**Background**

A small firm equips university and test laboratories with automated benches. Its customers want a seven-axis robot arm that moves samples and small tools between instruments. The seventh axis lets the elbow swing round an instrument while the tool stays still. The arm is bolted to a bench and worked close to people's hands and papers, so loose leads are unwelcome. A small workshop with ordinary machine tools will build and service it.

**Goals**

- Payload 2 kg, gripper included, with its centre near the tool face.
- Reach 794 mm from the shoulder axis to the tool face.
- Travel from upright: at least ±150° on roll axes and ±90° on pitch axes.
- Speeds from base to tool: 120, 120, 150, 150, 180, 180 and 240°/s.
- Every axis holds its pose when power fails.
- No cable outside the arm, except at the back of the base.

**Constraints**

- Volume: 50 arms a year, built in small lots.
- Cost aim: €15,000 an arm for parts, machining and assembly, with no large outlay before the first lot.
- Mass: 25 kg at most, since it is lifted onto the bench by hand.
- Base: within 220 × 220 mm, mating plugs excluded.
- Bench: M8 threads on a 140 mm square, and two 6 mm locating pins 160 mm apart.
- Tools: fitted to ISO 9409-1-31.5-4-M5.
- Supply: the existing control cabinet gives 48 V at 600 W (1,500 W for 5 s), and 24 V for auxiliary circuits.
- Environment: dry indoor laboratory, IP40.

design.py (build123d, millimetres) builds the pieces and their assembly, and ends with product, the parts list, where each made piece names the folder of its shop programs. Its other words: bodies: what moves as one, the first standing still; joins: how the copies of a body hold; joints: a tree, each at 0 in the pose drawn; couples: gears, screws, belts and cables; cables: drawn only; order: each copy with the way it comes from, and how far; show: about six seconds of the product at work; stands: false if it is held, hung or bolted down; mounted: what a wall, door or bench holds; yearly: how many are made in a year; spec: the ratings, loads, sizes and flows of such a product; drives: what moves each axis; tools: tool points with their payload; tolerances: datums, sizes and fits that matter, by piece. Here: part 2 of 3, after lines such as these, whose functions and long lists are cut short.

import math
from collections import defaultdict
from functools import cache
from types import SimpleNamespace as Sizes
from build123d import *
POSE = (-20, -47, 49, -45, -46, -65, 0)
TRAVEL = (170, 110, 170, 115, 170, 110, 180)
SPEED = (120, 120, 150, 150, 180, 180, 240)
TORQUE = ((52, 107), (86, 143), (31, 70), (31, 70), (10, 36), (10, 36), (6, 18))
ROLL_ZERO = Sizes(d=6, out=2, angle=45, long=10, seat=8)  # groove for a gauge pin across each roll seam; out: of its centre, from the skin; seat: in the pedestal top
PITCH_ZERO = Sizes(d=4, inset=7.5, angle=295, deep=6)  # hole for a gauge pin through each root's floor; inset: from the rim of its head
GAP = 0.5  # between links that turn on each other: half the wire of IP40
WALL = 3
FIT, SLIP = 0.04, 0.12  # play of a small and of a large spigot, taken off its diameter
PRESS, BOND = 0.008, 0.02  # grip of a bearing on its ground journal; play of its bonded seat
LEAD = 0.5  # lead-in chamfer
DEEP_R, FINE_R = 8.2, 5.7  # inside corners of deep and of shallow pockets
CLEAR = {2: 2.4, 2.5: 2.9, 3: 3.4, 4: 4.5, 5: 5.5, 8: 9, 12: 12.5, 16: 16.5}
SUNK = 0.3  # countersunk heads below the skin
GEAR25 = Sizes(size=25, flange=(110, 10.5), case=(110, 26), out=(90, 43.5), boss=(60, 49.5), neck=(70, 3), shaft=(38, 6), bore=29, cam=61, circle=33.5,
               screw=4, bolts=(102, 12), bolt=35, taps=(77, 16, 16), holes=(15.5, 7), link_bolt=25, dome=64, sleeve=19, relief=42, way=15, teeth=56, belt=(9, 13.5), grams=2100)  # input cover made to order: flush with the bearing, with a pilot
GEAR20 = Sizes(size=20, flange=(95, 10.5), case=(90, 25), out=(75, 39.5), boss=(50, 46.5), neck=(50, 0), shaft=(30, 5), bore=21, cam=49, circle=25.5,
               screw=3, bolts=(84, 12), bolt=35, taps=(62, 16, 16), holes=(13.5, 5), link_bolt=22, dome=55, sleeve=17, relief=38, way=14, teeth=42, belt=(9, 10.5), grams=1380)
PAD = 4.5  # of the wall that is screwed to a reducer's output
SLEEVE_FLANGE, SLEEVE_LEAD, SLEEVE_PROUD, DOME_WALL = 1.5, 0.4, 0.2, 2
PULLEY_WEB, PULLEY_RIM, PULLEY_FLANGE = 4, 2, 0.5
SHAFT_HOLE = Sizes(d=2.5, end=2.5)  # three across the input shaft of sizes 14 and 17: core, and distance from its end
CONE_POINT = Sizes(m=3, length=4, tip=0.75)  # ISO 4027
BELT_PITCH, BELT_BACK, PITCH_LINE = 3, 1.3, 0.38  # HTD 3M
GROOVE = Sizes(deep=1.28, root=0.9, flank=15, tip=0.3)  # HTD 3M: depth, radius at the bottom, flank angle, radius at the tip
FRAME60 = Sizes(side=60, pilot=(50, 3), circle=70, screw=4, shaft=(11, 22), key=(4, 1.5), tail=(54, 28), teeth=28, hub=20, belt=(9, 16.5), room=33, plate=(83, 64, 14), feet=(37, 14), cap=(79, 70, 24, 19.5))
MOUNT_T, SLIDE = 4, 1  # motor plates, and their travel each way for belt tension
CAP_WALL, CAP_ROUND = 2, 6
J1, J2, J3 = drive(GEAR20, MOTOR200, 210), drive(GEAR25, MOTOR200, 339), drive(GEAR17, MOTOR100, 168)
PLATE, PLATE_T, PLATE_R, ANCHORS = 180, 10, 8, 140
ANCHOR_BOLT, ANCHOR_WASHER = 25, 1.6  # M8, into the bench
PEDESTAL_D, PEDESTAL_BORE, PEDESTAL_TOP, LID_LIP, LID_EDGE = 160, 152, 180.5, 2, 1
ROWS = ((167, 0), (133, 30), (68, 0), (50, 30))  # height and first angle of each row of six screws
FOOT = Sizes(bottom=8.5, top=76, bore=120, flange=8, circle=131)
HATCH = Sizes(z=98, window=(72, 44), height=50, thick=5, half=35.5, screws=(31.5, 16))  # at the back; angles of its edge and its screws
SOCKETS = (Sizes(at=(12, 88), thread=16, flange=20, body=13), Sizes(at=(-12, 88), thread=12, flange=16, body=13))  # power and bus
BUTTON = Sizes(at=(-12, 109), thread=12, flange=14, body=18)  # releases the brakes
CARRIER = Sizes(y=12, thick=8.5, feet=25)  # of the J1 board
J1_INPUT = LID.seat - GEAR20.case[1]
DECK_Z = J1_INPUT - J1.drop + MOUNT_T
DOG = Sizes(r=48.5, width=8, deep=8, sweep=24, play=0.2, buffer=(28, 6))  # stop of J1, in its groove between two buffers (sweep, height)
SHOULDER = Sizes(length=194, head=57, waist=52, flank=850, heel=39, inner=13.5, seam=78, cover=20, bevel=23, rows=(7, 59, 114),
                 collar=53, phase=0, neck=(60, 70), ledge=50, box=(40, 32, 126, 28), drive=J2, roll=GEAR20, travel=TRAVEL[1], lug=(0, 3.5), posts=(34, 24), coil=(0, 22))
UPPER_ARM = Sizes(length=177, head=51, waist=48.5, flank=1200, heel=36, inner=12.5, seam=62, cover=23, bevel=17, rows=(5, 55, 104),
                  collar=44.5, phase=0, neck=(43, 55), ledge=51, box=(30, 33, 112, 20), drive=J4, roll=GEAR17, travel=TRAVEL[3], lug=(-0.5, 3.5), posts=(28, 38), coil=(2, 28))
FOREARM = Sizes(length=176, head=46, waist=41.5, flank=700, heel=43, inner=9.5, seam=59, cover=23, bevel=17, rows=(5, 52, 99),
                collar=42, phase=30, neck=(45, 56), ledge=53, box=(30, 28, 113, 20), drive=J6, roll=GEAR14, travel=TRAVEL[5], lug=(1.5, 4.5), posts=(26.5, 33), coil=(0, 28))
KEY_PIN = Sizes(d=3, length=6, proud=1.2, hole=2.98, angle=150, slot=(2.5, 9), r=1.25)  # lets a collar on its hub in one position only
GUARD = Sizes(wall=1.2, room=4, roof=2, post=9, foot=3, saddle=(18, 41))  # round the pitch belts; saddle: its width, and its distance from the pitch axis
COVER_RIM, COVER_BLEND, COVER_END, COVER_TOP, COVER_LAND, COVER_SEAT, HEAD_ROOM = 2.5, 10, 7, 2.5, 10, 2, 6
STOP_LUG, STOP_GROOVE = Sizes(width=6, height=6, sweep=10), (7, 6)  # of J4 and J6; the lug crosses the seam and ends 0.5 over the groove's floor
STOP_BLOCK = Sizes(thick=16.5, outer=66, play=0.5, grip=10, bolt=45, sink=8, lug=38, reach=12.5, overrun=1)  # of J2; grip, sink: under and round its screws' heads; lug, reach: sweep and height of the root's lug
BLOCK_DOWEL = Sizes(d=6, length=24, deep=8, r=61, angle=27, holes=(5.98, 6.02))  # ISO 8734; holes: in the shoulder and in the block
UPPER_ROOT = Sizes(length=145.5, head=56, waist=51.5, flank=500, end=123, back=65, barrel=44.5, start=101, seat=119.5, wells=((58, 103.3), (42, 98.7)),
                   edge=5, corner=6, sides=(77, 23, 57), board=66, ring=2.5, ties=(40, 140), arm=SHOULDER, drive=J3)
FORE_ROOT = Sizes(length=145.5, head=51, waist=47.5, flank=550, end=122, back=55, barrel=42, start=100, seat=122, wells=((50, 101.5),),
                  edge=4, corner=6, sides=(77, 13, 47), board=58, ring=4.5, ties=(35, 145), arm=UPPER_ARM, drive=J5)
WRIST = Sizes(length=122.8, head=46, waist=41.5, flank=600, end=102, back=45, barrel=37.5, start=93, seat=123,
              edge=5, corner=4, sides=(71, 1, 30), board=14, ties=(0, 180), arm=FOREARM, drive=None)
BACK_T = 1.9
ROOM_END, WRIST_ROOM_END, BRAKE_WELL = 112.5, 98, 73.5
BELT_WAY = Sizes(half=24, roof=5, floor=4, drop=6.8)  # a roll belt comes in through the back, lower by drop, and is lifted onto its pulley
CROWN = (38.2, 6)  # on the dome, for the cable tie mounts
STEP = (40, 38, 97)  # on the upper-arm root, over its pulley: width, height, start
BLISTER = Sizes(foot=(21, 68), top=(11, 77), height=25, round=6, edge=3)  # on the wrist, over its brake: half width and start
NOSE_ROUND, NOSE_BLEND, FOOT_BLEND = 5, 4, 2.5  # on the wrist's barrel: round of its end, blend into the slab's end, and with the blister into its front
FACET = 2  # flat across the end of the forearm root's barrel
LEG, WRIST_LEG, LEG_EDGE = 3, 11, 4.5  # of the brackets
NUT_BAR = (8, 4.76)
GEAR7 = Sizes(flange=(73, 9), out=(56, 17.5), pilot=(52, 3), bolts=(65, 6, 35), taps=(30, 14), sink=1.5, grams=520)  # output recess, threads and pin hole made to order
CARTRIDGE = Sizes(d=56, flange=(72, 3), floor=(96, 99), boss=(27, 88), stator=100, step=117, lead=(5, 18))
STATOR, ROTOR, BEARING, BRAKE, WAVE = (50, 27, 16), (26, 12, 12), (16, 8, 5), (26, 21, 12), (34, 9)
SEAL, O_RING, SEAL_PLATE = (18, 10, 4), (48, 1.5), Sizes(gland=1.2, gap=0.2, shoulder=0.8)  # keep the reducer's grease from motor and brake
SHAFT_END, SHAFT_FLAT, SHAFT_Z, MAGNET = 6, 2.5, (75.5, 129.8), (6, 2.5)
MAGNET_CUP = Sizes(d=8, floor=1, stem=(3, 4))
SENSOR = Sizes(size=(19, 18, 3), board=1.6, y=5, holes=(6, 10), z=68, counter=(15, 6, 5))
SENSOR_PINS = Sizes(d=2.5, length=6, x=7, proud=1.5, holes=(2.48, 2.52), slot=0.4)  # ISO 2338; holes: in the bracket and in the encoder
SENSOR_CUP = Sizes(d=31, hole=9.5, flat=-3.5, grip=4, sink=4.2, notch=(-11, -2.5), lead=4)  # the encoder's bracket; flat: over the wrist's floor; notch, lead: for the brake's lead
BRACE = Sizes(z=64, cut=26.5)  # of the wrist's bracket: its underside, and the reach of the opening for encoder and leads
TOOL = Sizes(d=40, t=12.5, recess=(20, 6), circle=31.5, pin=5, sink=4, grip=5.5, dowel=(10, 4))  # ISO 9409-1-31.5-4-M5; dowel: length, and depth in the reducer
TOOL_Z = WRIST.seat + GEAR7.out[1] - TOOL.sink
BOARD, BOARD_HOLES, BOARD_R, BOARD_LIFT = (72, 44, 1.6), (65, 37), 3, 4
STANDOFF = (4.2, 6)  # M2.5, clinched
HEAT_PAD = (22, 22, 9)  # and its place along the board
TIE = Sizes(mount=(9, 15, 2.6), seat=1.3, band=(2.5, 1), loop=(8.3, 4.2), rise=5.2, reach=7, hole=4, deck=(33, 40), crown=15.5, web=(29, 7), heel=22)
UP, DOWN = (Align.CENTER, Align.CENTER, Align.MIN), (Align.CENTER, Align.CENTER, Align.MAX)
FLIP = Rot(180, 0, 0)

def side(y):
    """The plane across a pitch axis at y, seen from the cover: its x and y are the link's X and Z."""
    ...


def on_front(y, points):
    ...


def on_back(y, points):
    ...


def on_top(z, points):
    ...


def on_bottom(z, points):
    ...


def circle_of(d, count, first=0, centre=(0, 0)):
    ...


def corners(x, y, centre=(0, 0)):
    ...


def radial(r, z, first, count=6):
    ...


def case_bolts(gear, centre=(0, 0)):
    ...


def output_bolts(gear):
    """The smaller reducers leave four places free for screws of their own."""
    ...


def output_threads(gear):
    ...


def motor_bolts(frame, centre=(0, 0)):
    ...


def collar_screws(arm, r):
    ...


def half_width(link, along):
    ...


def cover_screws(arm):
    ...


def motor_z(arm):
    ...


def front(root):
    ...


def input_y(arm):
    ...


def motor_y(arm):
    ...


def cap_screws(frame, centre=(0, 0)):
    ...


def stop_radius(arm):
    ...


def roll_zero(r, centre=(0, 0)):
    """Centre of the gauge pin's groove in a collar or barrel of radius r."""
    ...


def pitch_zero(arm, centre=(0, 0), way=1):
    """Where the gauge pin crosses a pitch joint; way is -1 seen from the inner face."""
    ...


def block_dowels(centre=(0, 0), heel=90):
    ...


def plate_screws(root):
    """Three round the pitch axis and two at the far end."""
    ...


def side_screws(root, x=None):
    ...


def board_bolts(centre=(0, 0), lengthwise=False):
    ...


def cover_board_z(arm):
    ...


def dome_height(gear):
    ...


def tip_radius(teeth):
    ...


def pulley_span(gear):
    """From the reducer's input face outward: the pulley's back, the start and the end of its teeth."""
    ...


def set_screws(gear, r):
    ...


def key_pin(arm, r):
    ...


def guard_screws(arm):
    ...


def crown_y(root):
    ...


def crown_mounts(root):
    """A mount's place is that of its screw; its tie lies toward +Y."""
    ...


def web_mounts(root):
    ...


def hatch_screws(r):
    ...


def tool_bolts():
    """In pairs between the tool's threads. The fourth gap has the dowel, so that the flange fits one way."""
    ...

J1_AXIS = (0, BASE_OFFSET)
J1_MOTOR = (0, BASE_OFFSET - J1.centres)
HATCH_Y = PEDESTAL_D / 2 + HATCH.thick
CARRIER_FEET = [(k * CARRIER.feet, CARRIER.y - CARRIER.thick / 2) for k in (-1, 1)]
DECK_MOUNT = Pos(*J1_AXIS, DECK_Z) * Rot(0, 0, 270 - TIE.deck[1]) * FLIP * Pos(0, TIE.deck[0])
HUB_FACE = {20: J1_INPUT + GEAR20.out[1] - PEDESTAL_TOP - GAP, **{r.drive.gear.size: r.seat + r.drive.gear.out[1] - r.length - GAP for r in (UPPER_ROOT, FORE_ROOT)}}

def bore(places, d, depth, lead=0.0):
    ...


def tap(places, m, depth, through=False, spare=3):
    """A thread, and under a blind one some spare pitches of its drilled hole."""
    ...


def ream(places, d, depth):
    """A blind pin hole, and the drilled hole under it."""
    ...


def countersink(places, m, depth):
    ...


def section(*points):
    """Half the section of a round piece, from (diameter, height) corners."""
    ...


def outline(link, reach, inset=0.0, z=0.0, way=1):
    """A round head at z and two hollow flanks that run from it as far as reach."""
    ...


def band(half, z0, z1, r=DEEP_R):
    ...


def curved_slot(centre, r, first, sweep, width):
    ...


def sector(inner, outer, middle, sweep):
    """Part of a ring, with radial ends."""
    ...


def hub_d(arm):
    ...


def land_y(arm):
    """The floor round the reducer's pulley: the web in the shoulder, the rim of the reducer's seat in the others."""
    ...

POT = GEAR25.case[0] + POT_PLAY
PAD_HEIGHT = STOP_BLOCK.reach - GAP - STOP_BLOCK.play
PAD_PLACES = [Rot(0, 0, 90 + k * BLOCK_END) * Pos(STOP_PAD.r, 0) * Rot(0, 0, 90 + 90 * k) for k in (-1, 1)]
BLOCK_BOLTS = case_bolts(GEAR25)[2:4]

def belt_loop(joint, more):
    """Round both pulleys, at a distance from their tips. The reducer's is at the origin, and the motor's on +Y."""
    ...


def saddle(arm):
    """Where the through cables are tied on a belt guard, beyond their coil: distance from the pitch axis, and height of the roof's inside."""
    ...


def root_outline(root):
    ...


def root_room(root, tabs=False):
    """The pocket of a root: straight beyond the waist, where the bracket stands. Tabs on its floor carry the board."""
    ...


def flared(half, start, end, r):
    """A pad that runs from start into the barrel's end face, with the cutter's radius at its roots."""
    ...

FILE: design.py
def step_outline():
    """Two opposite arcs each side, as far as the barrel's end face."""
    width, _, start = STEP
    rise = UPPER_ROOT.start - start
    run = math.sqrt(FINE_R**2 - (FINE_R - rise / 2) ** 2)
    right = [(width / 2 - run, start), (width / 2, start + rise / 2), (width / 2 + run, start + rise)]
    with BuildSketch() as s:
        with BuildLine():
            for k in (-1, 1):
                a, b, c = ((k * x, z) for x, z in right)
                TangentArc(a, b, tangent=(k, 0))
                TangentArc(c, b, tangent=(-k, 0))
            Line(right[0], (-right[0][0], start))
            Line(right[2], (-right[2][0], start + rise))
        make_face()
    return s.sketch


def blister():
    with BuildPart() as pad:
        loft([side(y) * flared(*size, WRIST.start, (BLISTER.round, FINE_R)) for y, size in ((-front(WRIST), BLISTER.foot), (-BLISTER.height, BLISTER.top))], ruled=True)
        fillet([e for e in pad.faces().sort_by(Axis.Y)[0].edges() if e.center().Z < WRIST.start + 0.01], BLISTER.edge)
    return pad.part


def far_end(root):
    """Square with round corners. On the wrist it blends into the barrel."""
    with BuildPart() as end:
        extrude(side(root.back - BACK_T) * root_outline(root), amount=2 * root.back, dir=(0, -1, 0))
        if root is WRIST:
            with Locations((0, 0, root.start)):
                Cylinder(root.barrel, root.length - root.start, rotation=(0, 0, -90), align=UP)
            fillet([e for e in end.edges().filter_by(GeomType.CIRCLE) if abs(e.radius - root.barrel) < 0.01 and e.center().Z < root.end + 1], NOSE_BLEND)
    return end.part


def barrel(root):
    with BuildPart() as part:
        with Locations((0, 0, root.start)):
            Cylinder(root.barrel, root.length - root.start, rotation=(0, 0, 90), align=UP)
        if root is WRIST:
            fillet(part.edges().sort_by(Axis.Z)[0], NOSE_ROUND)
        if root is FORE_ROOT:
            split(bisect_by=Plane((0, FACET - root.barrel, root.start), z_dir=(0, 1, 1)))
    return part.part


def root_front(root):
    """The slab's front with its round edge, longer than the slab. On the wrist, barrel and blister blend into it."""
    face = -front(root)
    with BuildPart() as slab:
        extrude(side(face) * outline(root, root.length if root is WRIST else root.end + 10), amount=2 * root.edge, dir=(0, 1, 0))
        fillet(slab.faces().sort_by(Axis.Y)[0].edges().filter_by(GeomType.CIRCLE), root.edge)
        if root is WRIST:
            add([barrel(root), blister()])
            flat = slab.faces().filter_by(Plane.XZ).sort_by(SortBy.AREA).filter_by_position(Axis.Y, face - 0.01, face + 0.01)[-1]
            fillet([e for e in flat.edges() if e.center().Z > BLISTER.foot[1] - 1 and abs(e.center().X) < root.barrel - 1], FOOT_BLEND)
    return slab.part


def root_skin(root):
    """A slab with a barrel at its far end."""
    face = -front(root)
    with BuildPart() as cutter:  # all that lies before the slab's front and its round edge
        with Locations(side(face + root.edge)):
            Box(4 * root.head, 4 * root.length, 2 * root.back, align=UP)
        add(root_front(root), mode=Mode.SUBTRACT)
    with BuildPart() as housing:
        add(far_end(root))
        add(cutter.part, mode=Mode.SUBTRACT)
        if root.drive:
            add(barrel(root))
            fillet([e for e in housing.edges().filter_by(Axis.Z) if abs(e.center().Y - face) < 0.01 and abs(e.center().X) < root.barrel], FINE_R)
        if root is UPPER_ROOT:
            extrude(side(face) * step_outline(), amount=STEP[1] + face, dir=(0, -1, 0))
    return housing.part


def root_wells(root):
    """Diameter and floor of the bores in the barrel, from the reducer's seat inward."""
    if root.drive:
        return (root.drive.gear.flange[0], root.seat), *root.wells
    return (CARTRIDGE.flange[0] + 0.4, root.seat - CARTRIDGE.flange[1]), (CARTRIDGE.d, CARTRIDGE.floor[0] - 1), (SENSOR_CUP.d + 1, CARTRIDGE.boss[1] - 1), (BRAKE[0] + 2, BRAKE_WELL)


def stop_lug(root):
    """Outline and height."""
    if root.arm is SHOULDER:
        return sector(GEAR25.out[0] / 2 + GAP, POT / 2 - GAP, 90, STOP_BLOCK.lug), STOP_BLOCK.reach
    return curved_slot((0, 0), stop_radius(root.arm), 90 - STOP_LUG.sweep / 2, STOP_LUG.sweep, STOP_LUG.width), STOP_LUG.height


def belt_way(root):
    return band(BELT_WAY.half, ROOM_END - 3 * DEEP_R, root.seat - BELT_WAY.roof)


def root_housing(root):
    """Open at the back, where the drive goes in."""
    gear, face, back = root.arm.drive.gear, -front(root), root.back - BACK_T
    floor, roof, (tab, reach) = face + PAD, face + dome_height(gear), stop_lug(root)
    with BuildPart() as housing:
        add(root_skin(root))
        extrude(side(face) * tab, amount=reach, dir=(0, -1, 0))

        # Room for the drive
        extrude(side(back) * root_room(root), amount=back - floor - BOARD_LIFT * bool(root.drive), dir=(0, -1, 0), mode=Mode.SUBTRACT)
        if root.drive:
            extrude(side(back) * root_room(root, tabs=True), amount=back - floor, dir=(0, -1, 0), mode=Mode.SUBTRACT)
            extrude(side(back) * belt_way(root), amount=back - BELT_WAY.floor, dir=(0, -1, 0), mode=Mode.SUBTRACT)
            tap(on_back(floor + BOARD_LIFT, board_bolts((0, root.board))), 2.5, 4.2)
        with Locations(on_back(floor, [(0, 0)])):
            Cylinder(gear.dome / 2, roof + DOME_WALL - floor, align=UP)
            Cylinder(CROWN[0] / 2, crown_y(root) - floor, align=UP)
        tap(crown_mounts(root), 3, 5.5, spare=2)
        bore(on_front(face, [(0, 0)]), gear.boss[0], roof - face, 0.3)
        bore(on_front(roof, [(0, 0)]), gear.sleeve, DOME_WALL + CROWN[1])
        bore(on_back(crown_y(root), [(0, 0)]), gear.sleeve, CROWN[1], LEAD)
        bore(on_front(face, output_bolts(gear)), CLEAR[gear.screw], PAD)
        bore(on_front(face, pitch_zero(root.arm)), PITCH_ZERO.d, PAD)
        tap(on_back(back, plate_screws(root)), 3, 7)
        countersink(side_screws(root), 3, half_width(root, root.sides[0]) - root.waist + WALL + 0.5)

        # Seat of the roll reducer
        mouth = root.length
        for k, (d, z) in enumerate(root_wells(root)):
            bore([Pos(0, 0, mouth)], d, mouth - z, LEAD if k == (0 if root.drive else 1) else 0)
            mouth = z
        if root.drive:
            tap(on_top(root.seat, case_bolts(root.drive.gear)), 3, root.seat - ROOM_END + 3)
            ream(on_top(root.length, roll_zero(root.barrel)), ROLL_ZERO.d, ROLL_ZERO.long)  # on the barrel's back
        else:
            tap(on_top(root.seat - CARTRIDGE.flange[1], circle_of(*GEAR7.bolts)), 4, 11)
    return housing.part


def make_upper_root():
    return root_housing(UPPER_ROOT)


def make_fore_root():
    return root_housing(FORE_ROOT)


def make_wrist():
    return root_housing(WRIST)


def back_plate_outline(root):
    with BuildSketch() as s:
        add(root_outline(root))
        with Locations(*plate_screws(root)):
            Circle(CLEAR[3] / 2, mode=Mode.SUBTRACT)
    return s.sketch


def standoff_places():
    return board_bolts((0, WRIST.board), lengthwise=True)


def back_plate(root):
    with BuildPart() as plate:
        with BuildSketch():
            add(back_plate_outline(root))
        extrude(amount=BACK_T)
        if root is WRIST:
            bore(on_top(BACK_T, standoff_places()), STANDOFF[0], BACK_T)
    return plate.part


def make_upper_root_plate():
    return back_plate(UPPER_ROOT)


def make_fore_root_plate():
    return back_plate(FORE_ROOT)


def make_wrist_plate():
    return back_plate(WRIST)


def roll_motor_z(root):
    return root.seat - root.drive.drop


def leg_slots(root):
    """In Y and Z: the bracket slides on the side screws to tension the belt."""
    z, *ys = root.sides
    with BuildSketch() as s:
        with Locations(*((y, z) for y in ys)):
            SlotCenterToCenter(2 * SLIDE, CLEAR[3])
    return s.sketch


def bracket_sizes(root):
    """Half width, outline, heights of foot, web and top, and what is cut through the web."""
    half, (z, near, far) = root.waist - WALL - SLIP / 2, root.sides
    with BuildSketch() as s:
        with Locations((0, (near + far) / 2)):
            Rectangle(2 * half, far - near + 2 * LEG_EDGE)
    if root.drive:
        web = roll_motor_z(root)
        return Sizes(half=half, leg=LEG, outline=s.sketch, low=z - LEG_EDGE, web=web, high=web + MOUNT_T, cuts=())
    cuts = [band(half - WRIST_LEG - 2, -2 * FINE_R, BRACE.cut, FINE_R)]
    return Sizes(half=half, leg=WRIST_LEG, outline=s.sketch, low=BRACE.z, web=BRACE.z, high=z + MOUNT_T, cuts=cuts)


def bracket(root):
    """A bridge between the side walls. It carries the roll motor; in the wrist it braces the open back."""
    b = bracket_sizes(root)
    with BuildPart() as part:
        extrude(Plane.XY.offset(b.low) * b.outline, amount=b.high - b.low)
        with Locations((0, 0, b.web if root.drive else b.web + MOUNT_T)):
            Box(2 * (b.half - b.leg), 4 * root.back, b.high - b.low, align=DOWN if root.drive else UP, mode=Mode.SUBTRACT)
        for cut in b.cuts:
            extrude(Plane.XY.offset(b.web) * cut, amount=MOUNT_T, mode=Mode.SUBTRACT)
        if root.drive:
            frame, centre = root.drive.frame, (0, root.drive.centres)
            bore(on_bottom(b.web, [centre]), frame.pilot[0], MOUNT_T, LEAD)
            bore(on_bottom(b.web, motor_bolts(frame, centre)), CLEAR[frame.screw], MOUNT_T)
            tap(web_mounts(root), 3, MOUNT_T, through=True)
            extrude(Plane.YZ * leg_slots(root), amount=b.half, both=True, mode=Mode.SUBTRACT)
        else:
            tap(side_screws(root, b.half), 3, 8.2, spare=2)
    return part.part


NUT_HOLES = [(0, 0), (0, UPPER_ROOT.sides[2] - UPPER_ROOT.sides[1])]


def nut_bar_outline():
    with BuildSketch() as s:
        SlotCenterPoint((0, NUT_HOLES[1][1] / 2), NUT_HOLES[0], NUT_BAR[0])
    return s.sketch


def make_nut_bar():
    """Behind a bracket's slotted leg. The side screws draw it tight from outside, once the belt is tensioned."""
    with BuildPart() as bar:
        extrude(nut_bar_outline(), amount=NUT_BAR[1], dir=(0, 0, 1))
        tap(on_top(NUT_BAR[1], NUT_HOLES), 3, NUT_BAR[1], through=True)
    return bar.part


def make_upper_root_bracket():
    return bracket(UPPER_ROOT)


def make_fore_root_bracket():
    return bracket(FORE_ROOT)


def make_wrist_bracket():
    return bracket(WRIST)


# ---- Tool roll, drawn in place in the wrist

BRAKE_Z, BRAKE_BOLTS = CARTRIDGE.boss[1] - BRAKE[2], circle_of(BRAKE[1], 3, 30)
SENSOR_SEAT, SENSOR_BOLTS, SENSOR_DOWELS = SENSOR.z + SENSOR.board, corners(*SENSOR.holes)[2:], [(k * SENSOR_PINS.x, 0) for k in (-1, 1)]
MAGNET_Z = SHAFT_Z[0] - MAGNET_CUP.floor - MAGNET[1]


def make_motor_cartridge():
    """Holds stator, bearings and brake of J7; its boss centres the encoder's bracket. The reducer's screws clamp its flange."""
    c, top, d, pilot, boss = CARTRIDGE, WRIST.seat, CARTRIDGE.d - SLIP, GEAR7.pilot[0], CARTRIDGE.boss[0] - FIT / 2
    under, shoulder, seat = top - c.flange[1], c.floor[1] - 2 * BEARING[2], BEARING[0] + BOND
    with BuildPart() as part:
        revolve(section((BEARING[0] - 2, c.boss[1]), (boss - 0.6, c.boss[1]), (boss, c.boss[1] + 0.3), (boss, c.floor[0]), (d - 2 * LEAD, c.floor[0]), (d, c.floor[0] + LEAD), (d, under), (c.flange[0], under), (c.flange[0], top),
                        (pilot + 2 * LEAD, top), (pilot, top - LEAD), (pilot, c.step), (STATOR[0] + 0.6, c.step), (STATOR[0], c.step - 0.3), (STATOR[0], c.stator), (STATOR[0] - 4, c.stator), (STATOR[0] - 4, c.floor[1]),
                        (seat + 0.6, c.floor[1]), (seat, c.floor[1] - 0.3), (seat, shoulder), (BEARING[0] - 2, shoulder)))
        bore(on_top(top, circle_of(*GEAR7.bolts)), CLEAR[4], c.flange[1])
        bore(on_top(c.floor[1], [(0, c.lead[1])]), c.lead[0], c.floor[1] - c.floor[0])
        tap(on_bottom(c.boss[1], BRAKE_BOLTS), 2, 5)
    return part.part


ROTOR_Z = CARTRIDGE.stator + (STATOR[2] - ROTOR[2]) / 2
WAVE_Z, JOURNAL_Z, LAND_Z = WRIST.seat - 2, CARTRIDGE.boss[1] + 0.5, ROTOR_Z + ROTOR[2] + 0.5
PILOT_Z = WRIST.seat - GEAR7.pilot[1]
SEAL_Z = PILOT_Z - SEAL_PLATE.gap - SEAL[2]


def make_seal_plate():
    """Shuts the reducer's cup: a lip seal on the rotor shaft, and an O-ring against the reducer's pilot."""
    d, step, gland = GEAR7.pilot[0] - FIT, CARTRIDGE.step, PILOT_Z - SEAL_PLATE.gland
    low, top, hole, boss = SEAL_Z - SEAL_PLATE.shoulder, SEAL_Z + SEAL[2], SEAL[0] - 4, SEAL[0] + 4
    with BuildPart() as plate:
        revolve(section((hole, low), (boss, low), (boss, step), (d, step), (d, gland), (O_RING[0], gland), (O_RING[0], top),
                        (SEAL[0] + 0.6, top), (SEAL[0], top - 0.3), (SEAL[0], SEAL_Z), (hole, SEAL_Z)))
    return plate.part


def make_rotor_shaft():
    """Flats at its ends drive the brake disc and the wave generator. The reamed hole centres the magnet's cup."""
    (low, high), journal, collar = SHAFT_Z, JOURNAL_Z, CARTRIDGE.floor[1]
    end, seat, race = SHAFT_END - FIT, ROTOR[1] - FIT, BEARING[1] + PRESS
    with BuildPart() as shaft:
        revolve(section((0, low), (end - 0.6, low), (end, low + 0.3), (end, journal), (race - 0.6, journal), (race, journal + 0.3), (race, collar), (10, collar), (10, collar + 1),
                        (ROTOR[1] + 2, collar + 1), (ROTOR[1] + 2, ROTOR_Z), (seat, ROTOR_Z), (seat, LAND_Z - 0.3), (seat - 0.6, LAND_Z),
                        (SEAL[1], LAND_Z), (SEAL[1], WAVE_Z - LEAD), (SEAL[1] - 2 * LEAD, WAVE_Z), (end, WAVE_Z), (end, high - 0.3), (end - 0.6, high), (0, high)))
        for z0, z1 in ((low, journal - 1), (WAVE_Z + 1, high)):
            with Locations((0, SHAFT_FLAT, z0)):
                Box(SHAFT_END, SHAFT_END, z1 - z0, align=(Align.CENTER, Align.MIN, Align.MIN), mode=Mode.SUBTRACT)
        tap([Pos(0, 0, high)], 3, 6.5)
        ream([Pos(0, 0, low) * FLIP], MAGNET_CUP.stem[0], MAGNET_CUP.stem[1] + 0.5)
    return shaft.part


def make_magnet_cup():
    """Centres the encoder's magnet on the rotor shaft. It is bonded in once the brake is on."""
    d, face, pocket, stem = MAGNET_CUP.d, SHAFT_Z[0], MAGNET[0] + BOND, MAGNET_CUP.stem[0] - BOND
    floor, tip = face - MAGNET_CUP.floor, face + MAGNET_CUP.stem[1]
    with BuildPart() as cup:
        revolve(section((0, floor), (pocket, floor), (pocket, MAGNET_Z + 0.3), (pocket + 0.6, MAGNET_Z), (d, MAGNET_Z), (d, face), (stem, face), (stem, tip - 0.3), (stem - 0.6, tip), (0, tip)))
    return cup.part


def make_encoder_bracket():
    """A cup over the brake, piloted on the cartridge's boss and clamped by two of the brake's screws. Two dowels in its floor place the encoder."""
    c, pilot, ring, top, floor = SENSOR_CUP, CARTRIDGE.boss[0], CARTRIDGE.boss[1], CARTRIDGE.floor[0] - 0.5, BRAKE_Z - SENSOR_SEAT
    with BuildPart() as cup:
        revolve(section((c.hole, SENSOR_SEAT), (c.d, SENSOR_SEAT), (c.d, top), (pilot + 2 * LEAD, top), (pilot, top - LEAD), (pilot, BRAKE_Z), (c.hole, BRAKE_Z)))
        with Locations((0, c.flat, ring)):
            Box(2 * c.d, c.d, c.d, align=(Align.CENTER, Align.MAX, Align.MAX), mode=Mode.SUBTRACT)
        bore(on_top(BRAKE_Z, [c.notch]), c.lead, floor)
        bore(on_top(BRAKE_Z, BRAKE_BOLTS[:2]), CLEAR[2], floor)
        bore(on_bottom(SENSOR_SEAT, BRAKE_BOLTS[:2]), c.sink, floor - c.grip)
        ream(on_bottom(SENSOR_SEAT, SENSOR_DOWELS), SENSOR_PINS.holes[0], SENSOR_PINS.length - SENSOR_PINS.proud)
        tap(on_bottom(SENSOR_SEAT, SENSOR_BOLTS), 2, floor, through=True)
    return cup.part


def make_tool_flange():
    """ISO 9409-1-31.5-4-M5. The lower half of the tool's pin hole takes the dowel that keys it to the reducer."""
    d, (recess, deep) = TOOL.d - 0.02, TOOL.recess
    with BuildPart() as flange:
        revolve(section((0, 0), (d - 0.6, 0), (d, 0.3), (d, TOOL.t - LEAD), (d - 2 * LEAD, TOOL.t), (recess + 2 * LEAD, TOOL.t), (recess, TOOL.t - LEAD), (recess, TOOL.t - deep), (0, TOOL.t - deep)))
        tap(on_top(TOOL.t, circle_of(TOOL.circle, 4, 45)), 5, TOOL.t, through=True)
        bore(on_top(TOOL.t, [(TOOL.circle / 2, 0)]), TOOL.pin, TOOL.t)
        bore(on_top(TOOL.t, tool_bolts()), CLEAR[3], TOOL.t)
        bore(on_top(TOOL.t, tool_bolts()), HEAD_ROOM, TOOL.t - TOOL.grip)
    return flange.part


def make_drive_board():
    with BuildPart() as board:
        with BuildSketch():
            RectangleRounded(*BOARD[:2], BOARD_R)
            with Locations(*board_bolts()):
                Circle(2.7 / 2, mode=Mode.SUBTRACT)
        extrude(amount=BOARD[2])
    return board.part

# ---- Bought parts

RUN = 0.1  # between the parts of a bought unit, on the diameter
HEADS = {2: (3.8, 1.5), 2.5: (4.5, 2), 3: (5.5, 2.5), 4: (7, 3), 5: (8.5, 4), 8: (13, 6)}  # cap head and its key


def socket(z, key, depth):
    with BuildSketch(Plane.XY.offset(z)) as s:
        RegularPolygon(key / 2, 6, major_radius=False)
    extrude(s.sketch, amount=-depth, mode=Mode.SUBTRACT)


@cache
def make_screw(standard, m, length):
    head, key = HEADS[m]
    with BuildPart() as screw:
        if standard == "ISO4762":
            revolve(section((0, -length), (m, -length), (m, 0), (head, 0), (head, 0.9 * m), (head - 0.2 * m, m), (0, m)))
            socket(m, key, 0.55 * m)
        elif standard == "ISO10642":
            revolve(section((0, -length), (m, -length), (m, -0.62 * m), (2.24 * m, 0), (0, 0)))
            socket(0, 0.64 * m, 0.44 * m)
        elif standard == "ISO7380":
            revolve(section((0, -length), (m, -length), (m, 0), (1.9 * m, 0), (1.9 * m, 0.1 * m), (1.5 * m, 0.38 * m), (0.85 * m, 0.55 * m), (0, 0.55 * m)))
            socket(0.55 * m, 0.66 * m, 0.35 * m)
        elif standard == "ISO4027":
            revolve(section((0, -length), (CONE_POINT.tip, -length), (m, (m - CONE_POINT.tip) / 2 - length), (m, 0), (0, 0)))
            socket(0, m / 2, 0.39 * m)
        else:
            Cylinder(m / 2, length, align=DOWN)
            socket(0, m / 2, 0.39 * m)
    return screw.part


def make_ring(outside, inside, height):
    with BuildPart() as ring:
        Cylinder(outside / 2, height, align=UP)
        if inside:
            Cylinder(inside / 2, height, align=UP, mode=Mode.SUBTRACT)
    return ring.part


def make_reducer_case(gear):
    """Input cover, outer race of the crossed roller bearing, and flexspline; the unit's own screws are left off"""
    (flange, t), (case, top), (neck, low) = gear.flange, gear.case, gear.neck
    shaft, cup, race = gear.shaft[0] + RUN, gear.cam + RUN, gear.out[0] + RUN
    lip = [(shaft, -low), (neck - 0.02, -low), (neck - 0.02, 0)] if low else [(shaft, 0)]
    step = [(flange - 0.02, t), (case - 0.02, t)] if flange > case else []
    with BuildPart() as part:
        revolve(section(*lip, (flange - 0.02, 0), *step, (case - 0.02, top), (race, top), (race, 7), (cup + 1, 7), (cup + 1, top + 5), (cup, top + 5), (cup, 7), (shaft, 7)))
        bore(on_top(top, case_bolts(gear)), gear.screw + 0.5, top)
    return part.part


def make_reducer_output(gear):
    """Circular spline and inner race. A link's screws pass through the spline into the race."""
    (out, face), (boss, top), shaft, spline = gear.out, gear.boss, gear.shaft[0] + RUN, gear.cam + 1 + 2 * RUN
    with BuildPart() as part:
        revolve(section((spline, 7.05), (out, 7.05), (out, face), (boss - 0.02, face), (boss - 0.02, top), (shaft, top), (shaft, gear.case[1] + 5.5), (spline, gear.case[1] + 5.5)))
        bore(on_top(face, output_bolts(gear)), gear.screw + 0.5, gear.holes[0])
        tap(output_threads(gear), gear.screw, gear.holes[1])
    return part.part


def make_wave_generator(gear):
    (shaft, low), top, cam = gear.shaft, gear.boss[1], gear.case[1]
    with BuildPart() as part:
        revolve(section((gear.bore, -low), (shaft - 0.02, -low), (shaft - 0.02, cam - 2), (gear.cam, cam - 2), (gear.cam, cam + 5), (shaft - 0.02, cam + 5), (shaft - 0.02, top), (gear.bore, top)))
        if gear.circle:
            tap(on_bottom(-low, circle_of(gear.circle, 6)), 3, 5.5, through=True)
        else:
            bore(set_screws(gear, shaft / 2), SHAFT_HOLE.d, shaft / 4)
    return part.part


@cache
def toothed(teeth):
    """The section of a hobbed pulley: round bottoms, flared flanks and rounded tips."""
    g, tip, flank = GROOVE, tip_radius(teeth), math.radians(GROOVE.flank)
    x, y = g.root * (1 - math.sin(flank)), g.root * math.cos(flank)
    mouth = y + g.deep * math.tan(flank)
    with BuildSketch() as gap:
        with BuildLine():
            ThreePointArc((x, y), (0, 0), (x, -y))
            Polyline((x, -y), (x + g.deep, -mouth), (x + g.deep, mouth), (x, y))
        make_face()
    with BuildSketch() as s:
        Circle(tip)
        with PolarLocations(tip - g.deep, teeth):
            add(gap.sketch, mode=Mode.SUBTRACT)
        fillet([v for v in s.vertices() if math.hypot(v.X, v.Y) > tip - 0.01], g.tip)
    return s.sketch


def make_reducer_pulley(gear):
    """Drawn in place on its reducer, with the flange toward it. Six screws hold it on the shaft's end, or three cone points seat in the shaft's holes."""
    back, start, end = (-v for v in pulley_span(gear))
    tip, shoulder = tip_radius(gear.teeth), -gear.shaft[1]
    with BuildPart() as pulley:
        extrude(Plane.XY.offset(end) * toothed(gear.teeth), amount=start - end, dir=(0, 0, 1))
        with Locations((0, 0, start)):
            Cylinder(tip + PULLEY_RIM, back - start, align=UP)
        bore([Pos(0, 0, back)], gear.shaft[0], back - shoulder, 0.3)
        bore([Pos(0, 0, back)], gear.sleeve + 1, back - end)
        if gear.circle:
            bore([Pos(0, 0, shoulder - PULLEY_WEB)], gear.circle + HEAD_ROOM + 1, back - end)
            bore(on_top(shoulder, circle_of(gear.circle, 6)), CLEAR[3], PULLEY_WEB)
        else:
            tap(set_screws(gear, tip), CONE_POINT.m, tip - gear.shaft[0] / 2 + 0.3, through=True)
    return pulley.part


def rotor_room(motor):
    return motor.frame.side / 2, 8, motor.length - motor.frame.tail[1] - 20


def make_motor_case(motor):
    """Flange at z = 0, then windings, brake and the round encoder cover."""
    f, (core, near, far) = motor.frame, rotor_room(motor)
    body = motor.length - f.tail[1]
    with BuildPart() as part:
        with BuildSketch():
            RectangleRounded(f.side, f.side, f.side / 10)
        extrude(amount=-7)
        with BuildSketch(Plane.XY.offset(-7)) as s:
            Rectangle(f.side, f.side)
            chamfer(s.vertices(), f.side / 5.5)
        extrude(amount=7 - body)
        Cylinder(f.tail[0] / 2, motor.length, align=DOWN)
        fillet(part.edges().sort_by(Axis.Z)[0], 4)
        Cylinder(f.pilot[0] / 2 - 0.01, f.pilot[1], align=UP)
        bore([Pos(0, 0, f.pilot[1])], f.shaft[0] + RUN, f.pilot[1] + body)
        bore([Pos(0, 0, -near)], core + 1, far - near)
        tap(on_top(0, motor_bolts(f)), f.screw, 7, through=True)
    return part.part


def make_motor_rotor(motor):
    (d, out), (core, near, far) = motor.frame.shaft, rotor_room(motor)
    end, (width, high) = motor.frame.tail[1] - motor.length + 0.5, motor.frame.key
    with BuildPart() as part:
        revolve(section((0, end), (d, end), (d, 0.05 - far), (core, 0.05 - far), (core, -near - 0.05), (d, -near - 0.05), (d, out), (0, out)))
        with Locations((0, d / 2, out - 1)):  # the key comes fitted
            Box(width, 2 * high, out - 7, align=DOWN)
    return part.part


def motor_pulley_span(frame):
    """Above the motor's flange: start of the hub, of the teeth, and their end."""
    width, middle = frame.belt
    return middle - width / 2 - 7.5, middle - width / 2 - 0.5, middle + width / 2 + 0.5


def make_motor_pulley(frame):
    """Keyed, and set flush with the shaft's end. Its two flanges keep the belt in line."""
    (low, start, end), d, (width, high) = motor_pulley_span(frame), frame.shaft[0] + 0.02, frame.key
    with BuildPart() as part:
        extrude(Plane.XY.offset(start) * toothed(frame.teeth), amount=end - start, dir=(0, 0, 1))
        with Locations((0, 0, start - PULLEY_FLANGE), (0, 0, end)):
            Cylinder(tip_radius(frame.teeth) + PULLEY_RIM, PULLEY_FLANGE, align=UP)
        with Locations((0, 0, low)):
            Cylinder(frame.hub / 2, start - low, align=UP)
            Cylinder(d / 2, frame.shaft[1], align=UP, mode=Mode.SUBTRACT)
        with Locations((0, d / 2, low)):
            Box(width + 0.02, 2 * high + 0.4, frame.shaft[1], align=UP, mode=Mode.SUBTRACT)
        tap(radial(frame.hub / 2, low + 3, 0, 1), 3, frame.hub / 2 - 2.5, through=True)
    return part.part


def make_belt(joint):
    """The back of the belt, on the pulleys' tips; its teeth are left off"""
    with BuildPart() as belt:
        with BuildSketch():
            add(belt_loop(joint, BELT_BACK))
            add(belt_loop(joint, 0.01), mode=Mode.SUBTRACT)
        extrude(amount=joint.gear.belt[0] / 2, both=True)
    return belt.part


def make_tool_reducer_case():
    (flange, t), (pilot, low) = GEAR7.flange, GEAR7.pilot
    with BuildPart() as part:
        revolve(section((36, -low), (pilot - 0.02, -low), (pilot - 0.02, 0), (flange, 0), (flange, t - 0.3), (flange - 0.6, t), (46 + RUN, t), (46 + RUN, 4), (36, 4)))
        bore(on_top(t, circle_of(*GEAR7.bolts)), CLEAR[4], t)
        bore(on_top(t, circle_of(*GEAR7.bolts)), 7.4, GEAR7.sink)
    return part.part


def make_tool_reducer_output():
    (out, top), t = GEAR7.out, GEAR7.flange[1]
    with BuildPart() as part:
        revolve(section((0, 11.5), (8, 11.5), (8, 7.5), (WAVE[0] + RUN, 7.5), (WAVE[0] + RUN, -2), (36 - RUN, -2), (36 - RUN, 4.05), (46, 4.05), (46, t + 0.3), (out, t + 0.3), (out, top - LEAD), (out - 2 * LEAD, top),
                        (TOOL.d, top), (TOOL.d, top - TOOL.sink), (0, top - TOOL.sink)))
        tap(on_top(top - TOOL.sink, tool_bolts()), 3, 5.3, through=True)
        bore(on_top(top - TOOL.sink, [(TOOL.circle / 2, 0)]), TOOL.pin - 0.02, TOOL.dowel[1])
    return part.part


def make_flatted_ring(outside, height, plain=0):
    """A disc with the rotor shaft's flat in its bore: wave generator or brake disc."""
    with BuildPart() as part:
        with BuildSketch():
            Circle(outside / 2)
            Circle(SHAFT_END / 2, mode=Mode.SUBTRACT)
        extrude(amount=height)
        with Locations((0, SHAFT_FLAT + 0.02, plain)):
            Box(SHAFT_END, 1, height - plain, align=(Align.CENTER, Align.MIN, Align.MIN))
    return part.part


def make_brake_body():
    d, _, height = BRAKE
    with BuildPart() as part:
        revolve(section((8, 0), (d, 0), (d, height), (8, height), (8, height - 1.5), (17 + RUN, height - 1.5), (17 + RUN, height - 4.6), (8, height - 4.6)))
        bore(on_top(height, BRAKE_BOLTS), CLEAR[2], height)
    return part.part


def make_encoder():
    """The chip reads the angle. The Wiegand sensor behind it counts turns on the energy of its own pulses, with the supply off too."""
    with BuildPart() as part:
        with Locations((0, SENSOR.y)):
            Box(*SENSOR.size[:2], SENSOR.board, align=UP)
        Box(6, 6, SENSOR.size[2], align=UP)
        Box(*SENSOR.counter, align=DOWN)
        bore(on_top(SENSOR.board, SENSOR_BOLTS), CLEAR[2], SENSOR.board)
        bore(on_top(SENSOR.board, SENSOR_DOWELS[:1]), SENSOR_PINS.holes[1], SENSOR.board)
        with BuildSketch():
            with Locations(SENSOR_DOWELS[1]):
                SlotCenterToCenter(SENSOR_PINS.slot, SENSOR_PINS.holes[1])
        extrude(amount=SENSOR.board, mode=Mode.SUBTRACT)
    return part.part


def make_socket(s):
    with BuildPart() as part:
        revolve(section((0, -s.body), (s.thread, -s.body), (s.thread, 0), (s.flange, 0), (s.flange, 4), (s.thread, 4), (s.thread, 14), (s.thread - 3, 14), (s.thread - 3, 6), (0, 6)))
        with Locations(*on_top(6, circle_of(s.thread / 2.4, 4, 45))):
            Cylinder(s.thread / 20, 6, align=UP)
        with Locations((s.thread / 2 - 1.5, 0, 6)):  # key
            Box(2, 1.5, 8, align=UP)
    return part.part


def make_button():
    b = BUTTON
    with BuildPart() as part:
        revolve(section((0, -b.body), (b.thread, -b.body), (b.thread, 0), (b.flange, 0), (b.flange, 3), (b.thread - 2, 3), (b.thread - 2, 2), (0, 2)))
    return part.part


def make_heat_pad():
    with BuildPart() as pad:
        with Locations((HEAT_PAD[2], 0)):
            Box(*HEAT_PAD[:2], BOARD_LIFT, align=DOWN)
    return pad.part


def make_tie_mount():
    (width, thick), (long, high) = TIE.band, TIE.loop
    with BuildPart() as mount:
        with Locations((0, TIE.reach / 2)):
            Box(*TIE.mount, align=UP)
        bore([Pos(0, 0, TIE.mount[2])], HEAD_ROOM, TIE.mount[2] - TIE.seat)
        bore([Pos(0, 0, TIE.seat)], CLEAR[3], TIE.seat)
        with BuildSketch(Plane.XZ.offset(-TIE.reach)):
            with Locations((0, TIE.rise)):
                SlotOverall(long + 2 * thick, high + 2 * thick)
                SlotOverall(long, high, mode=Mode.SUBTRACT)
        extrude(amount=width / 2, both=True)
    return mount.part


def make_tie():
    """Through two holes in a wall, and round the power and the bus cable on it."""
    (width, thick), (long, high) = TIE.band, TIE.loop
    with BuildPart() as tie:
        with BuildSketch(Plane.XZ):
            with Locations((0, high / 2 - WALL)):
                RectangleRounded(long + 2 * thick, high + 2 * (WALL + thick), 2 * thick)
                RectangleRounded(long, high + 2 * WALL, thick, mode=Mode.SUBTRACT)
        extrude(amount=width / 2, both=True)
    return tie.part


def make_diamond_pin():
    """Its head bears only along the flange's circle, and leaves the centring to the recess."""
    (length, shank), r = TOOL.dowel, TOOL.pin / 2
    with BuildPart() as pin:
        Cylinder(r, shank, align=UP)
        with BuildSketch(Plane.XY.offset(shank)):
            Circle(r - 0.01)
            Polygon((0.8 * r, 0), (0, 1.3 * r), (-0.8 * r, 0), (0, -1.3 * r), mode=Mode.INTERSECT)
        extrude(amount=length - shank)
    return pin.part


def make_o_ring():
    with BuildPart() as ring:
        Torus(sum(O_RING) / 2, O_RING[1] / 2)
    return ring.part


# ---- Assembly

PLACES, BODIES, JOINS = defaultdict(list), defaultdict(list), []
ORDER, JOINTS, COUPLES, DRIVES, CABLES = [], [], [], [], []
LINKS = ("base", "shoulder", "upper-arm root", "upper arm", "forearm root", "forearm", "wrist", "flange")
AXES = ("J1 base", "J2 shoulder", "J3 upper-arm roll", "J4 elbow", "J5 forearm roll", "J6 wrist pitch", "J7 tool roll")
CHAIN = (SHOULDER, UPPER_ROOT, UPPER_ARM, FORE_ROOT, FOREARM, WRIST)

BENCH = Pos(0, 0, ANCHOR_BOLT - ANCHOR_WASHER - PLATE_T)
FRAMES = [BENCH, BENCH * Pos(*J1_AXIS, PEDESTAL_TOP + GAP) * Rot(0, 0, POSE[0])]
for link, angle in zip(CHAIN, POSE[1:]):
    pitch = hasattr(link, "cover")
    FRAMES.append(FRAMES[-1] * (Pos(0, 0, link.length) * Rot(0, angle, 0) if pitch else Pos(0, 0, TOOL_Z if link is WRIST else link.length + GAP) * Rot(0, 0, angle)))


def point(place, *p):
    return [round(v, 4) for v in (place * Pos(*p)).position]


def way(place, *v):
    return [round(c, 6) for c in (place * Pos(*(v or (0, 0, 1)))).position - place.position]


def copy(piece, body, place):
    PLACES[piece].append(place)
    BODIES[body].append(f"{piece}-{len(PLACES[piece])}")
    return BODIES[body][-1]


def put(names, place=None, travel=0):
    """A step of the order: the copies come along the place's Z."""
    names = [names] if isinstance(names, str) else names
    return {"put": names, "from": way(place), "travel": travel} if place else {"put": names}


def group(name, steps, place, travel):
    return [{"group": name, "steps": steps}, put("@" + name, place, travel)]


SCREWS = {"Cap screw": "ISO4762", "Countersunk screw": "ISO10642", "Button screw": "ISO7380", "Set screw": "ISO4026", "Cone point screw": "ISO4027", "Floor bolt": "ISO4762"}
SCREW_KINDS = {}


def screw_name(kind, m, length):
    name = f"{kind} M{m}x{length}" + ", thread lock" * (kind != "Floor bolt")
    SCREW_KINDS[name] = (SCREWS[kind], m, length)
    return name


def screws(kind, m, length, body, frame, places):
    """One step for all screws that point the same way."""
    sets = defaultdict(list)
    for place in places:
        sets[tuple(round(c, 3) + 0 for c in way(frame * place))].append(frame * place)
    return [put([copy(screw_name(kind, m, length), body, at) for at in same], same[0], length + 6) for same in sets.values()]


def sunk(m, body, frame, places, length=10):
    return screws("Countersunk screw", m, length, body, frame, [place * Pos(0, 0, -SUNK) for place in places])


def add_axis(k):
    pitch = k % 2
    JOINTS.append({"name": AXES[k], "type": "hinge", "on": LINKS[k], "moves": LINKS[k + 1], "at": point(FRAMES[k + 1], 0, 0, 0), "axis": way(FRAMES[k + 1], 0, pitch, 1 - pitch),
                   "range": [-TRAVEL[k] - POSE[k], TRAVEL[k] - POSE[k]]})


def add_rotor(name, k, at):
    JOINTS.append({"name": name, "type": "hinge", "on": LINKS[k], "moves": name, "at": point(at, 0, 0, 0), "axis": way(at)})


def add_drive(k, stator, rotor):
    DRIVES.append({"joint": AXES[k], "by": [stator, rotor], "rated": TORQUE[k][0], "peak": TORQUE[k][1], "speed": SPEED[k], "brake": True})


def reducer_steps(k, gear, at, turned):
    """A reducer with its pulley. at: its input face; turned: the same in the link that it drives."""
    fast, size = f"J{k + 1} input", gear.size
    case, output, wave = copy(f"Reducer {size} case", LINKS[k], at), copy(f"Reducer {size} output", LINKS[k + 1], turned), copy(f"Wave generator {size}", fast, at)
    pulley = copy(f"Reducer pulley {size}", fast, at)
    steps = [put([case, output, wave]), put(pulley, at * FLIP, 20)]
    if gear.circle:
        steps += screws("Cap screw", 3, 8, fast, at, on_bottom(-gear.shaft[1] - PULLEY_WEB, circle_of(gear.circle, 6)))
    else:
        seated = (gear.shaft[0] - SHAFT_HOLE.d + CONE_POINT.tip) / 2 - 0.01
        steps += screws("Cone point screw", CONE_POINT.m, CONE_POINT.length, fast, at, set_screws(gear, seated + CONE_POINT.length))
    add_axis(k)
    add_rotor(fast, k, at)
    COUPLES.append({"follows": fast, "drive": AXES[k], "ratio": 101, "between": [wave, output], "unit": True})  # the flexspline stands still
    return steps, pulley


def motor_steps(k, joint, at, pulley, belt_at):
    """A motor with its pulley, and the belt to the reducer's."""
    fast, frame, watts = f"J{k + 1} motor", joint.frame, joint.motor.watts
    case, rotor = copy(f"Motor {watts} W case", LINKS[k], at), copy(f"Motor {watts} W rotor", fast, at)
    small, belt = copy(f"Motor pulley {frame.teeth}", fast, at), copy(f"Belt {joint.belt}", LINKS[k], belt_at)
    steps = [put([case, rotor]), put(small, at, 25), *screws("Set screw", 3, 4, fast, at, radial(frame.shaft[0] / 2 + 4, motor_pulley_span(frame)[0] + 3, 0, 1))]
    add_rotor(fast, k, at)
    add_drive(k, case, rotor)
    COUPLES.append({"follows": fast, "drive": f"J{k + 1} input", "between": [small, pulley], "belt": belt})
    return steps, {"put": [belt], "in_place": "wound"}  # looped over the flange of the motor's pulley, on the bench


def plate_steps(k, frame, motor, belt):
    """A motor on its slotted plate. It goes in with its belt, which slides onto the open end of the reducer's pulley."""
    at = MOTORS[k]
    return [put(copy(f"Motor plate {frame.side}", LINKS[k], at)), *group(f"J{k + 1} motor", motor, at * FLIP, 35),
            *screws("Cap screw", frame.screw, 10, LINKS[k], at, on_top(MOUNT_T, motor_bolts(frame))), belt]


def tie_mounts(k, places):
    """Each grips the cables that run along its Y; its tie is drawn before it is pulled tight"""
    return [put([copy("Cable tie mount", LINKS[k], FRAMES[k] * place) for place in places], FRAMES[k] * places[0], 70),
            *screws("Button screw", 3, 6, LINKS[k], FRAMES[k], [place * Pos(0, 0, TIE.seat) for place in places])]


def tie(k, on, at):
    JOINS.append([copy("Cable tie", LINKS[k], at), on, "tie"])
    return {"put": [JOINS[-1][0]], "in_place": "tied"}


def board_steps(k, at, sink=None):
    """A drive board; sink is the piece that its thermal pad is stuck to."""
    BOARDS[k], steps = at, []
    if sink:
        JOINS.append([copy("Thermal pad", LINKS[k], at), f"{sink}-1", "glue"])  # self-adhesive
        steps = [put(JOINS[-1][0], at, 60)]
    return [*steps, put(copy("Drive board", LINKS[k], at), at, 80), *screws("Cap screw", 2.5, 5, LINKS[k], at, on_top(BOARD[2], board_bolts()))]


BOARDS, MOTORS = {}, {}


def fit_base():
    base, here, gear = LINKS[0], FRAMES[0], GEAR20
    anchors, rear = corners(ANCHORS / 2, ANCHORS / 2), on_back(0, [(0, 0)])[0]
    ORDER.extend([put(copy("Base plate", base, here)), put(copy("Foot ring", base, here), here, 20), put(copy("Board carrier", base, here), here, 80),
                  *sunk(5, base, here, on_bottom(0, circle_of(FOOT.circle, 6) + CARRIER_FEET), 16), *board_steps(0, here * on_back(CARRIER.y, [(0, HATCH.z)])[0], "Board carrier")])

    at = here * Pos(*J1_AXIS, J1_INPUT)
    reducer, pulley = reducer_steps(0, gear, at, at * Rot(0, 0, POSE[0]))
    lid = copy("Pedestal top", base, here)
    top = [put(lid), *group("J1 reducer", reducer, FLIP, 40), *screws("Cap screw", 3, gear.bolt, base, at, on_bottom(0, case_bolts(gear)))]
    MOTORS[0] = here * Pos(*J1_MOTOR, DECK_Z - MOUNT_T)
    motor = plate_steps(0, FRAME60, *motor_steps(0, J1, MOTORS[0], pulley, at * Pos(0, 0, -gear.belt[1]) * Rot(0, 0, 180)))
    deck = [put(copy("Motor deck", base, here)), *tie_mounts(0, [DECK_MOUNT])]
    rows = [radial(PEDESTAL_D / 2, *row) for row in ROWS]
    pedestal = [put(copy("Pedestal tube", base, here)), *group("J1 top", top, here, 60), *sunk(4, base, here, rows[0]), *group("J1 deck", deck, FLIP, 140), *sunk(4, base, here, rows[1]),
                *group("J1 motor plate", motor, FLIP, 140), *screws("Cap screw", FRAME60.screw, 10, base, MOTORS[0], on_bottom(0, corners(*FRAME60.feet)))]
    panel = [put(copy("Connector plate", base, here)),
             *(put(copy(name, base, here * on_back(HATCH_Y, [s.at])[0]), rear, 25) for name, s in zip(("Power socket", "Bus socket", "Brake release button"), (*SOCKETS, BUTTON)))]
    ORDER.extend([*group("pedestal", pedestal, here, 120), *sunk(4, base, here, rows[2] + rows[3]), *group("connectors", panel, rear, 25), *sunk(3, base, here, hatch_screws(HATCH_Y))])

    groove = here * Pos(*J1_AXIS, PEDESTAL_TOP - DOG.deep)
    buffers = [copy("Stop buffer", base, groove * turn) for turn in (Pos(), Pos(0, 0, DOG.buffer[1]) * Rot(0, 180, 0))]
    dog = copy("Stop dog", base, here * Pos(*J1_AXIS, PEDESTAL_TOP + GAP))
    JOINS.extend([name, lid, "rests"] for name in (*buffers, dog))
    ORDER.extend([put(buffers, here, 15), put(dog, here, 15), put([copy("Washer M8", base, here * at) for at in on_top(PLATE_T, anchors)], here, 10),
                  *screws("Floor bolt", 8, ANCHOR_BOLT, base, here, on_top(PLATE_T + ANCHOR_WASHER, anchors))])


def fit_arm(k, name, cheek):
    """Link k goes on the roll joint under it, and takes its pitch drive."""
    arm, body, here = CHAIN[k - 1], LINKS[k], FRAMES[k]
    roll, joint, gear, frame = arm.roll, arm.drive, arm.drive.gear, arm.drive.frame
    face, middle = HUB_FACE[roll.size], (0, motor_z(arm))
    key = here * key_pin(arm, hub_d(arm) / 2 + KEY_PIN.proud - KEY_PIN.length)[0]
    spigot, pin, housing = copy(f"{name} hub", body, here), copy("Key pin", body, key), copy(name, body, here)
    JOINS.append([pin, spigot, "press"])
    ORDER.extend([put(copy(f"Cable sleeve {roll.size}", body, here * Pos(0, 0, face - roll.out[1])), here, 75), *group(f"J{k} hub", [put(spigot), put(pin, key, 8)], here, 25),
                  *screws("Cap screw", roll.screw, roll.link_bolt, body, here, on_top(face + PAD, output_bolts(roll))),
                  *group(f"J{k + 1} housing", [put(housing), tie(k, housing, here * Pos(0, -arm.inner - TIE.heel, arm.heel + WALL))], here, 35),
                  *sunk(3, body, here, collar_screws(arm, arm.collar))])

    outward = here * Location(side(0))
    at, turned = here * on_back(input_y(arm), [(0, arm.length)])[0], FRAMES[k + 1] * on_back(input_y(arm), [(0, 0)])[0]
    reducer, pulley = reducer_steps(k, gear, at, turned)
    if arm is SHOULDER:
        rim = at * Pos(0, 0, gear.case[1])
        dowels = [copy("Block dowel", body, rim * place) for place in on_top(-STOP_BLOCK.play - BLOCK_DOWEL.deep, block_dowels())]
        block, pads = copy("Stop block", body, rim), [copy("Stop pad", body, rim * Pos(0, 0, STOP_BLOCK.thick - PAD_HEIGHT) * place) for place in PAD_PLACES]
        JOINS.extend([*([dowel, housing, "press"] for dowel in dowels), *([pad, block, "press"] for pad in pads)])
        ORDER.extend([put(dowels, rim, 30), *group("J2 reducer", reducer, at, 80), *screws("Cap screw", gear.screw, gear.bolt, body, rim, on_top(0, [p for p in case_bolts(gear) if p not in BLOCK_BOLTS])),
                      *group("J2 stop", [put(block), put(pads, rim, 15)], rim, 25), *screws("Cap screw", gear.screw, STOP_BLOCK.bolt, body, rim, on_top(STOP_BLOCK.grip, BLOCK_BOLTS))])
    else:
        ORDER.extend([*group(f"J{k + 1} reducer", reducer, outward, 80), *screws("Cap screw", gear.screw, gear.bolt, body, at, on_bottom(0, case_bolts(gear)))])
    MOTORS[k] = here * on_front(motor_y(arm), [middle])[0]
    motor = plate_steps(k, frame, *motor_steps(k, joint, MOTORS[k], pulley, at * Pos(0, 0, -gear.belt[1])))
    cap, guard, (along, roof) = here * on_back(arm.box[1], [middle])[0], copy(f"{cheek} belt guard", body, at), saddle(arm)
    ORDER.extend([*group(f"J{k + 1} motor plate", motor, outward, 145), *screws("Cap screw", frame.screw, 10, body, MOTORS[k], on_top(MOUNT_T, corners(*frame.feet))),
                  *group(f"J{k + 1} guard", [put(guard), tie(k, guard, at * Pos(0, along, roof - WALL) * FLIP)], outward, 45),
                  *screws("Cap screw", 3, 8, body, here, on_front(land_y(arm) - GUARD.foot, guard_screws(arm))),
                  put(copy(f"Motor cap {frame.side}", body, cap), cap, 35), *screws("Button screw", 3, 8, body, cap, on_top(CAP_WALL, cap_screws(frame)))])

    board, lid = here * on_back(-arm.seam - arm.cover + COVER_TOP + BOARD_LIFT, [(0, cover_board_z(arm))])[0] * Rot(0, 0, 90), f"{cheek} cover"
    ORDER.extend([*group(f"J{k + 1} cover", [put(copy(lid, body, here)), *board_steps(k, board, lid)], outward, 20),
                  *screws("Cap screw", 3, 8, body, here, on_front(-arm.seam - COVER_SEAT, cover_screws(arm)))])


def fit_root(k, name):
    """Link k goes on the pitch joint before it, and takes its roll drive."""
    root, body, here = CHAIN[k - 1], LINKS[k], FRAMES[k]
    gear, face = root.arm.drive.gear, -front(root)
    inward = here * on_back(0, [(0, 0)])[0]
    ORDER.extend([put(copy(f"Cable sleeve {gear.size}", body, here * on_back(input_y(root.arm), [(0, 0)])[0]), inward, 75),
                  put(copy(name, body, here), inward, 25), *screws("Cap screw", gear.screw, gear.link_bolt, body, here, on_back(face + PAD, output_bolts(gear))), *tie_mounts(k, crown_mounts(root))])
    lid = here * on_front(root.back, [(0, 0)])[0]
    plate = copy(f"{name} plate", body, lid)
    if root.drive:
        ORDER.extend(board_steps(k, here * on_back(face + PAD + BOARD_LIFT, [(0, root.board)])[0], name))
        fit_roll_drive(k, root, name)
        ORDER.append(put(plate, inward, 10))
    else:
        fit_tool_drive(k)
        posts = [copy("Standoff M2.5", body, lid * Pos(*p)) for p in standoff_places()]
        JOINS.extend([post, plate, "press"] for post in posts)  # self-clinching
        ORDER.extend(group("J7 drive", [put(plate), put(posts, inward, 10), *board_steps(k, lid * Pos(0, root.board, STANDOFF[1]) * Rot(0, 0, 90))], inward, 20))
    ORDER.extend(screws("Button screw", 3, 8, body, here, on_back(root.back, plate_screws(root))))


def fit_roll_drive(k, root, name):
    """Bracket, motor and belt come in through the back, under the reducer's pulley, and are lifted into place."""
    body, here, joint, gear = LINKS[k], FRAMES[k], root.drive, root.drive.gear
    at, (z, near, _) = here * Pos(0, 0, root.seat), root.sides
    reducer, pulley = reducer_steps(k, gear, at, at * Rot(0, 0, POSE[k]))
    rim = at * Pos(0, 0, gear.case[1])
    ORDER.extend([*group(f"J{k + 1} reducer", reducer, here, 55), put(copy(f"Stop ring {gear.size}", body, rim), here, 25),
                  *screws("Countersunk screw", gear.screw, gear.bolt, body, rim, on_top(root.ring, case_bolts(gear)))])
    MOTORS[k] = here * Pos(0, joint.centres, roll_motor_z(root))
    motor, belt = motor_steps(k, joint, MOTORS[k], pulley, at * Pos(0, 0, -gear.belt[1]))
    bridge = [put(copy(f"{name} bracket", body, here)), *tie_mounts(k, web_mounts(root)), *group(f"J{k + 1} motor", motor, MOTORS[k] * FLIP, 55),
              *screws("Cap screw", joint.frame.screw, 10, body, MOTORS[k], on_top(MOUNT_T, motor_bolts(joint.frame))), belt]
    bars = [copy("Nut bar", body, here * Pos(j * (bracket_sizes(root).half - LEG), near, z) * Rot(0, -90 * j, 0)) for j in (-1, 1)]
    ORDER.extend([{"group": f"J{k + 1} bracket", "steps": bridge}, {"put": [f"@J{k + 1} bracket"], "path": [way(here, 0, 0, -BELT_WAY.drop), way(here, 0, 90, 0)]},
                  put(bars, here * on_back(0, [(0, 0)])[0], 50), *sunk(3, body, here, side_screws(root))])

def fit_tool_drive(k):
    body, here, fast, c = LINKS[k], FRAMES[k], "J7 motor", CARTRIDGE
    up = lambda z: here * Pos(0, 0, z)
    cup, stator, shaft, rotor = copy("Motor cartridge", body, here), copy("J7 stator", body, up(c.stator)), copy("Rotor shaft", fast, here), copy("J7 rotor", fast, up(ROTOR_Z))
    races = [(copy("Bearing 688 outer ring", body, up(z)), copy("Bearing 688 inner ring", fast, up(z))) for z in (c.floor[1] - 2 * BEARING[2], c.floor[1] - BEARING[2])]
    brake, disc = copy("J7 brake body", body, up(BRAKE_Z)), copy("J7 brake disc", fast, up(c.boss[1] - 4.55))
    magnet, holder, mount = copy("Encoder magnet", fast, up(MAGNET_Z)), copy("Magnet cup", fast, here), copy("Encoder bracket", body, here)
    pins, below = [copy("Encoder dowel", body, here * place) for place in on_top(SENSOR_SEAT - SENSOR_PINS.proud, SENSOR_DOWELS)], here * FLIP
    wall, lip, o_ring = copy("Seal plate", body, here), copy("Shaft seal", body, up(SEAL_Z)), copy("O-ring", body, up(PILOT_Z - SEAL_PLATE.gland / 2))
    JOINS.extend([[lip, wall, "press"], [stator, cup, "glue"], [rotor, shaft, "glue"], [magnet, holder, "glue"], [holder, shaft, "glue"], *([pin, mount, "press"] for pin in pins),
                  *([outer, cup, "glue"] for outer, _ in races), *([inner, shaft, "press"] for _, inner in races)])
    cartridge = [put(cup), *(put(list(pair), here, 35) for pair in races), put(stator, here, 25), *group("J7 rotor", [put(shaft), put(rotor, here, 30)], here, 50),
                 put([brake, disc], below, 20), *screws("Cap screw", 2, 16, body, here, on_bottom(BRAKE_Z, BRAKE_BOLTS[2:])), *group("J7 magnet", [put(holder), put(magnet, below, 8)], below, 10),
                 *group("J7 encoder bracket", [put(mount), put(pins, below, 10)], below, 30), *screws("Cap screw", 2, 20, body, here, on_bottom(BRAKE_Z - SENSOR_CUP.grip, BRAKE_BOLTS[:2])),
                 put(copy("J7 encoder", body, up(SENSOR.z)), below, 10), *screws("Cap screw", 2, 5, body, here, on_bottom(SENSOR.z, SENSOR_BOLTS)),
                 *group("J7 seal", [put(wall), put(lip, here, 10)], here, 20), put(o_ring, here, 15)]
    at = up(WRIST.seat)
    case, output, wave = copy("Tool reducer case", body, at), copy("Tool reducer output", LINKS[k + 1], at), copy("Tool wave generator", fast, up(WAVE_Z))
    tip, dowel = up(WAVE_Z + WAVE[1]), copy("Flange dowel", LINKS[k + 1], FRAMES[k + 1] * Pos(TOOL.circle / 2, 0, -TOOL.dowel[1]))
    JOINS.append([dowel, output, "press"])
    ORDER.extend([*group("J7 motor", cartridge, here, 65), put(wave, here, 15), put(copy("Washer M3", fast, tip), here, 5), *screws("Cap screw", 3, 6, fast, tip, [Pos(0, 0, 0.5)]),
                  *group("J7 reducer", [put([case, output]), put(dowel, here, 10)], here, 20), *screws("Cap screw", 4, 20, body, at, on_top(GEAR7.flange[1] - GEAR7.sink, circle_of(*GEAR7.bolts))),
                  put(copy("Wrist bracket", body, here), here * on_back(0, [(0, 0)])[0], 55), *sunk(3, body, here, side_screws(WRIST)),
                  put(copy("Tool flange", LINKS[k + 1], FRAMES[k + 1]), here, 10), *screws("Cap screw", 3, 10, LINKS[k + 1], FRAMES[k + 1], on_top(TOOL.grip, tool_bolts()))])
    add_axis(k)
    add_rotor(fast, k, up(ROTOR_Z))
    add_drive(k, stator, rotor)
    COUPLES.append({"follows": fast, "drive": AXES[k], "ratio": -100, "between": [wave, output], "unit": True})


fit_base()
fit_arm(1, "Shoulder", "Shoulder")
fit_root(2, "Upper root")
fit_arm(3, "Upper arm", "Elbow")
fit_root(4, "Fore root")
fit_arm(5, "Forearm", "Forearm")
fit_root(6, "Wrist")

# ---- Cables

WIRES = {"power": (4, "red rubber", 13), "bus": (3, "violet rubber", 9), "motor": (3.5, "orange rubber", 13), "encoder": (2.5, "green rubber", 9), "brake": (2, "grey rubber", 9)}  # d, look, plug's height
BEND, ABREAST = 3.2, 2  # radius in diameters; power and bus beside a joint's axis
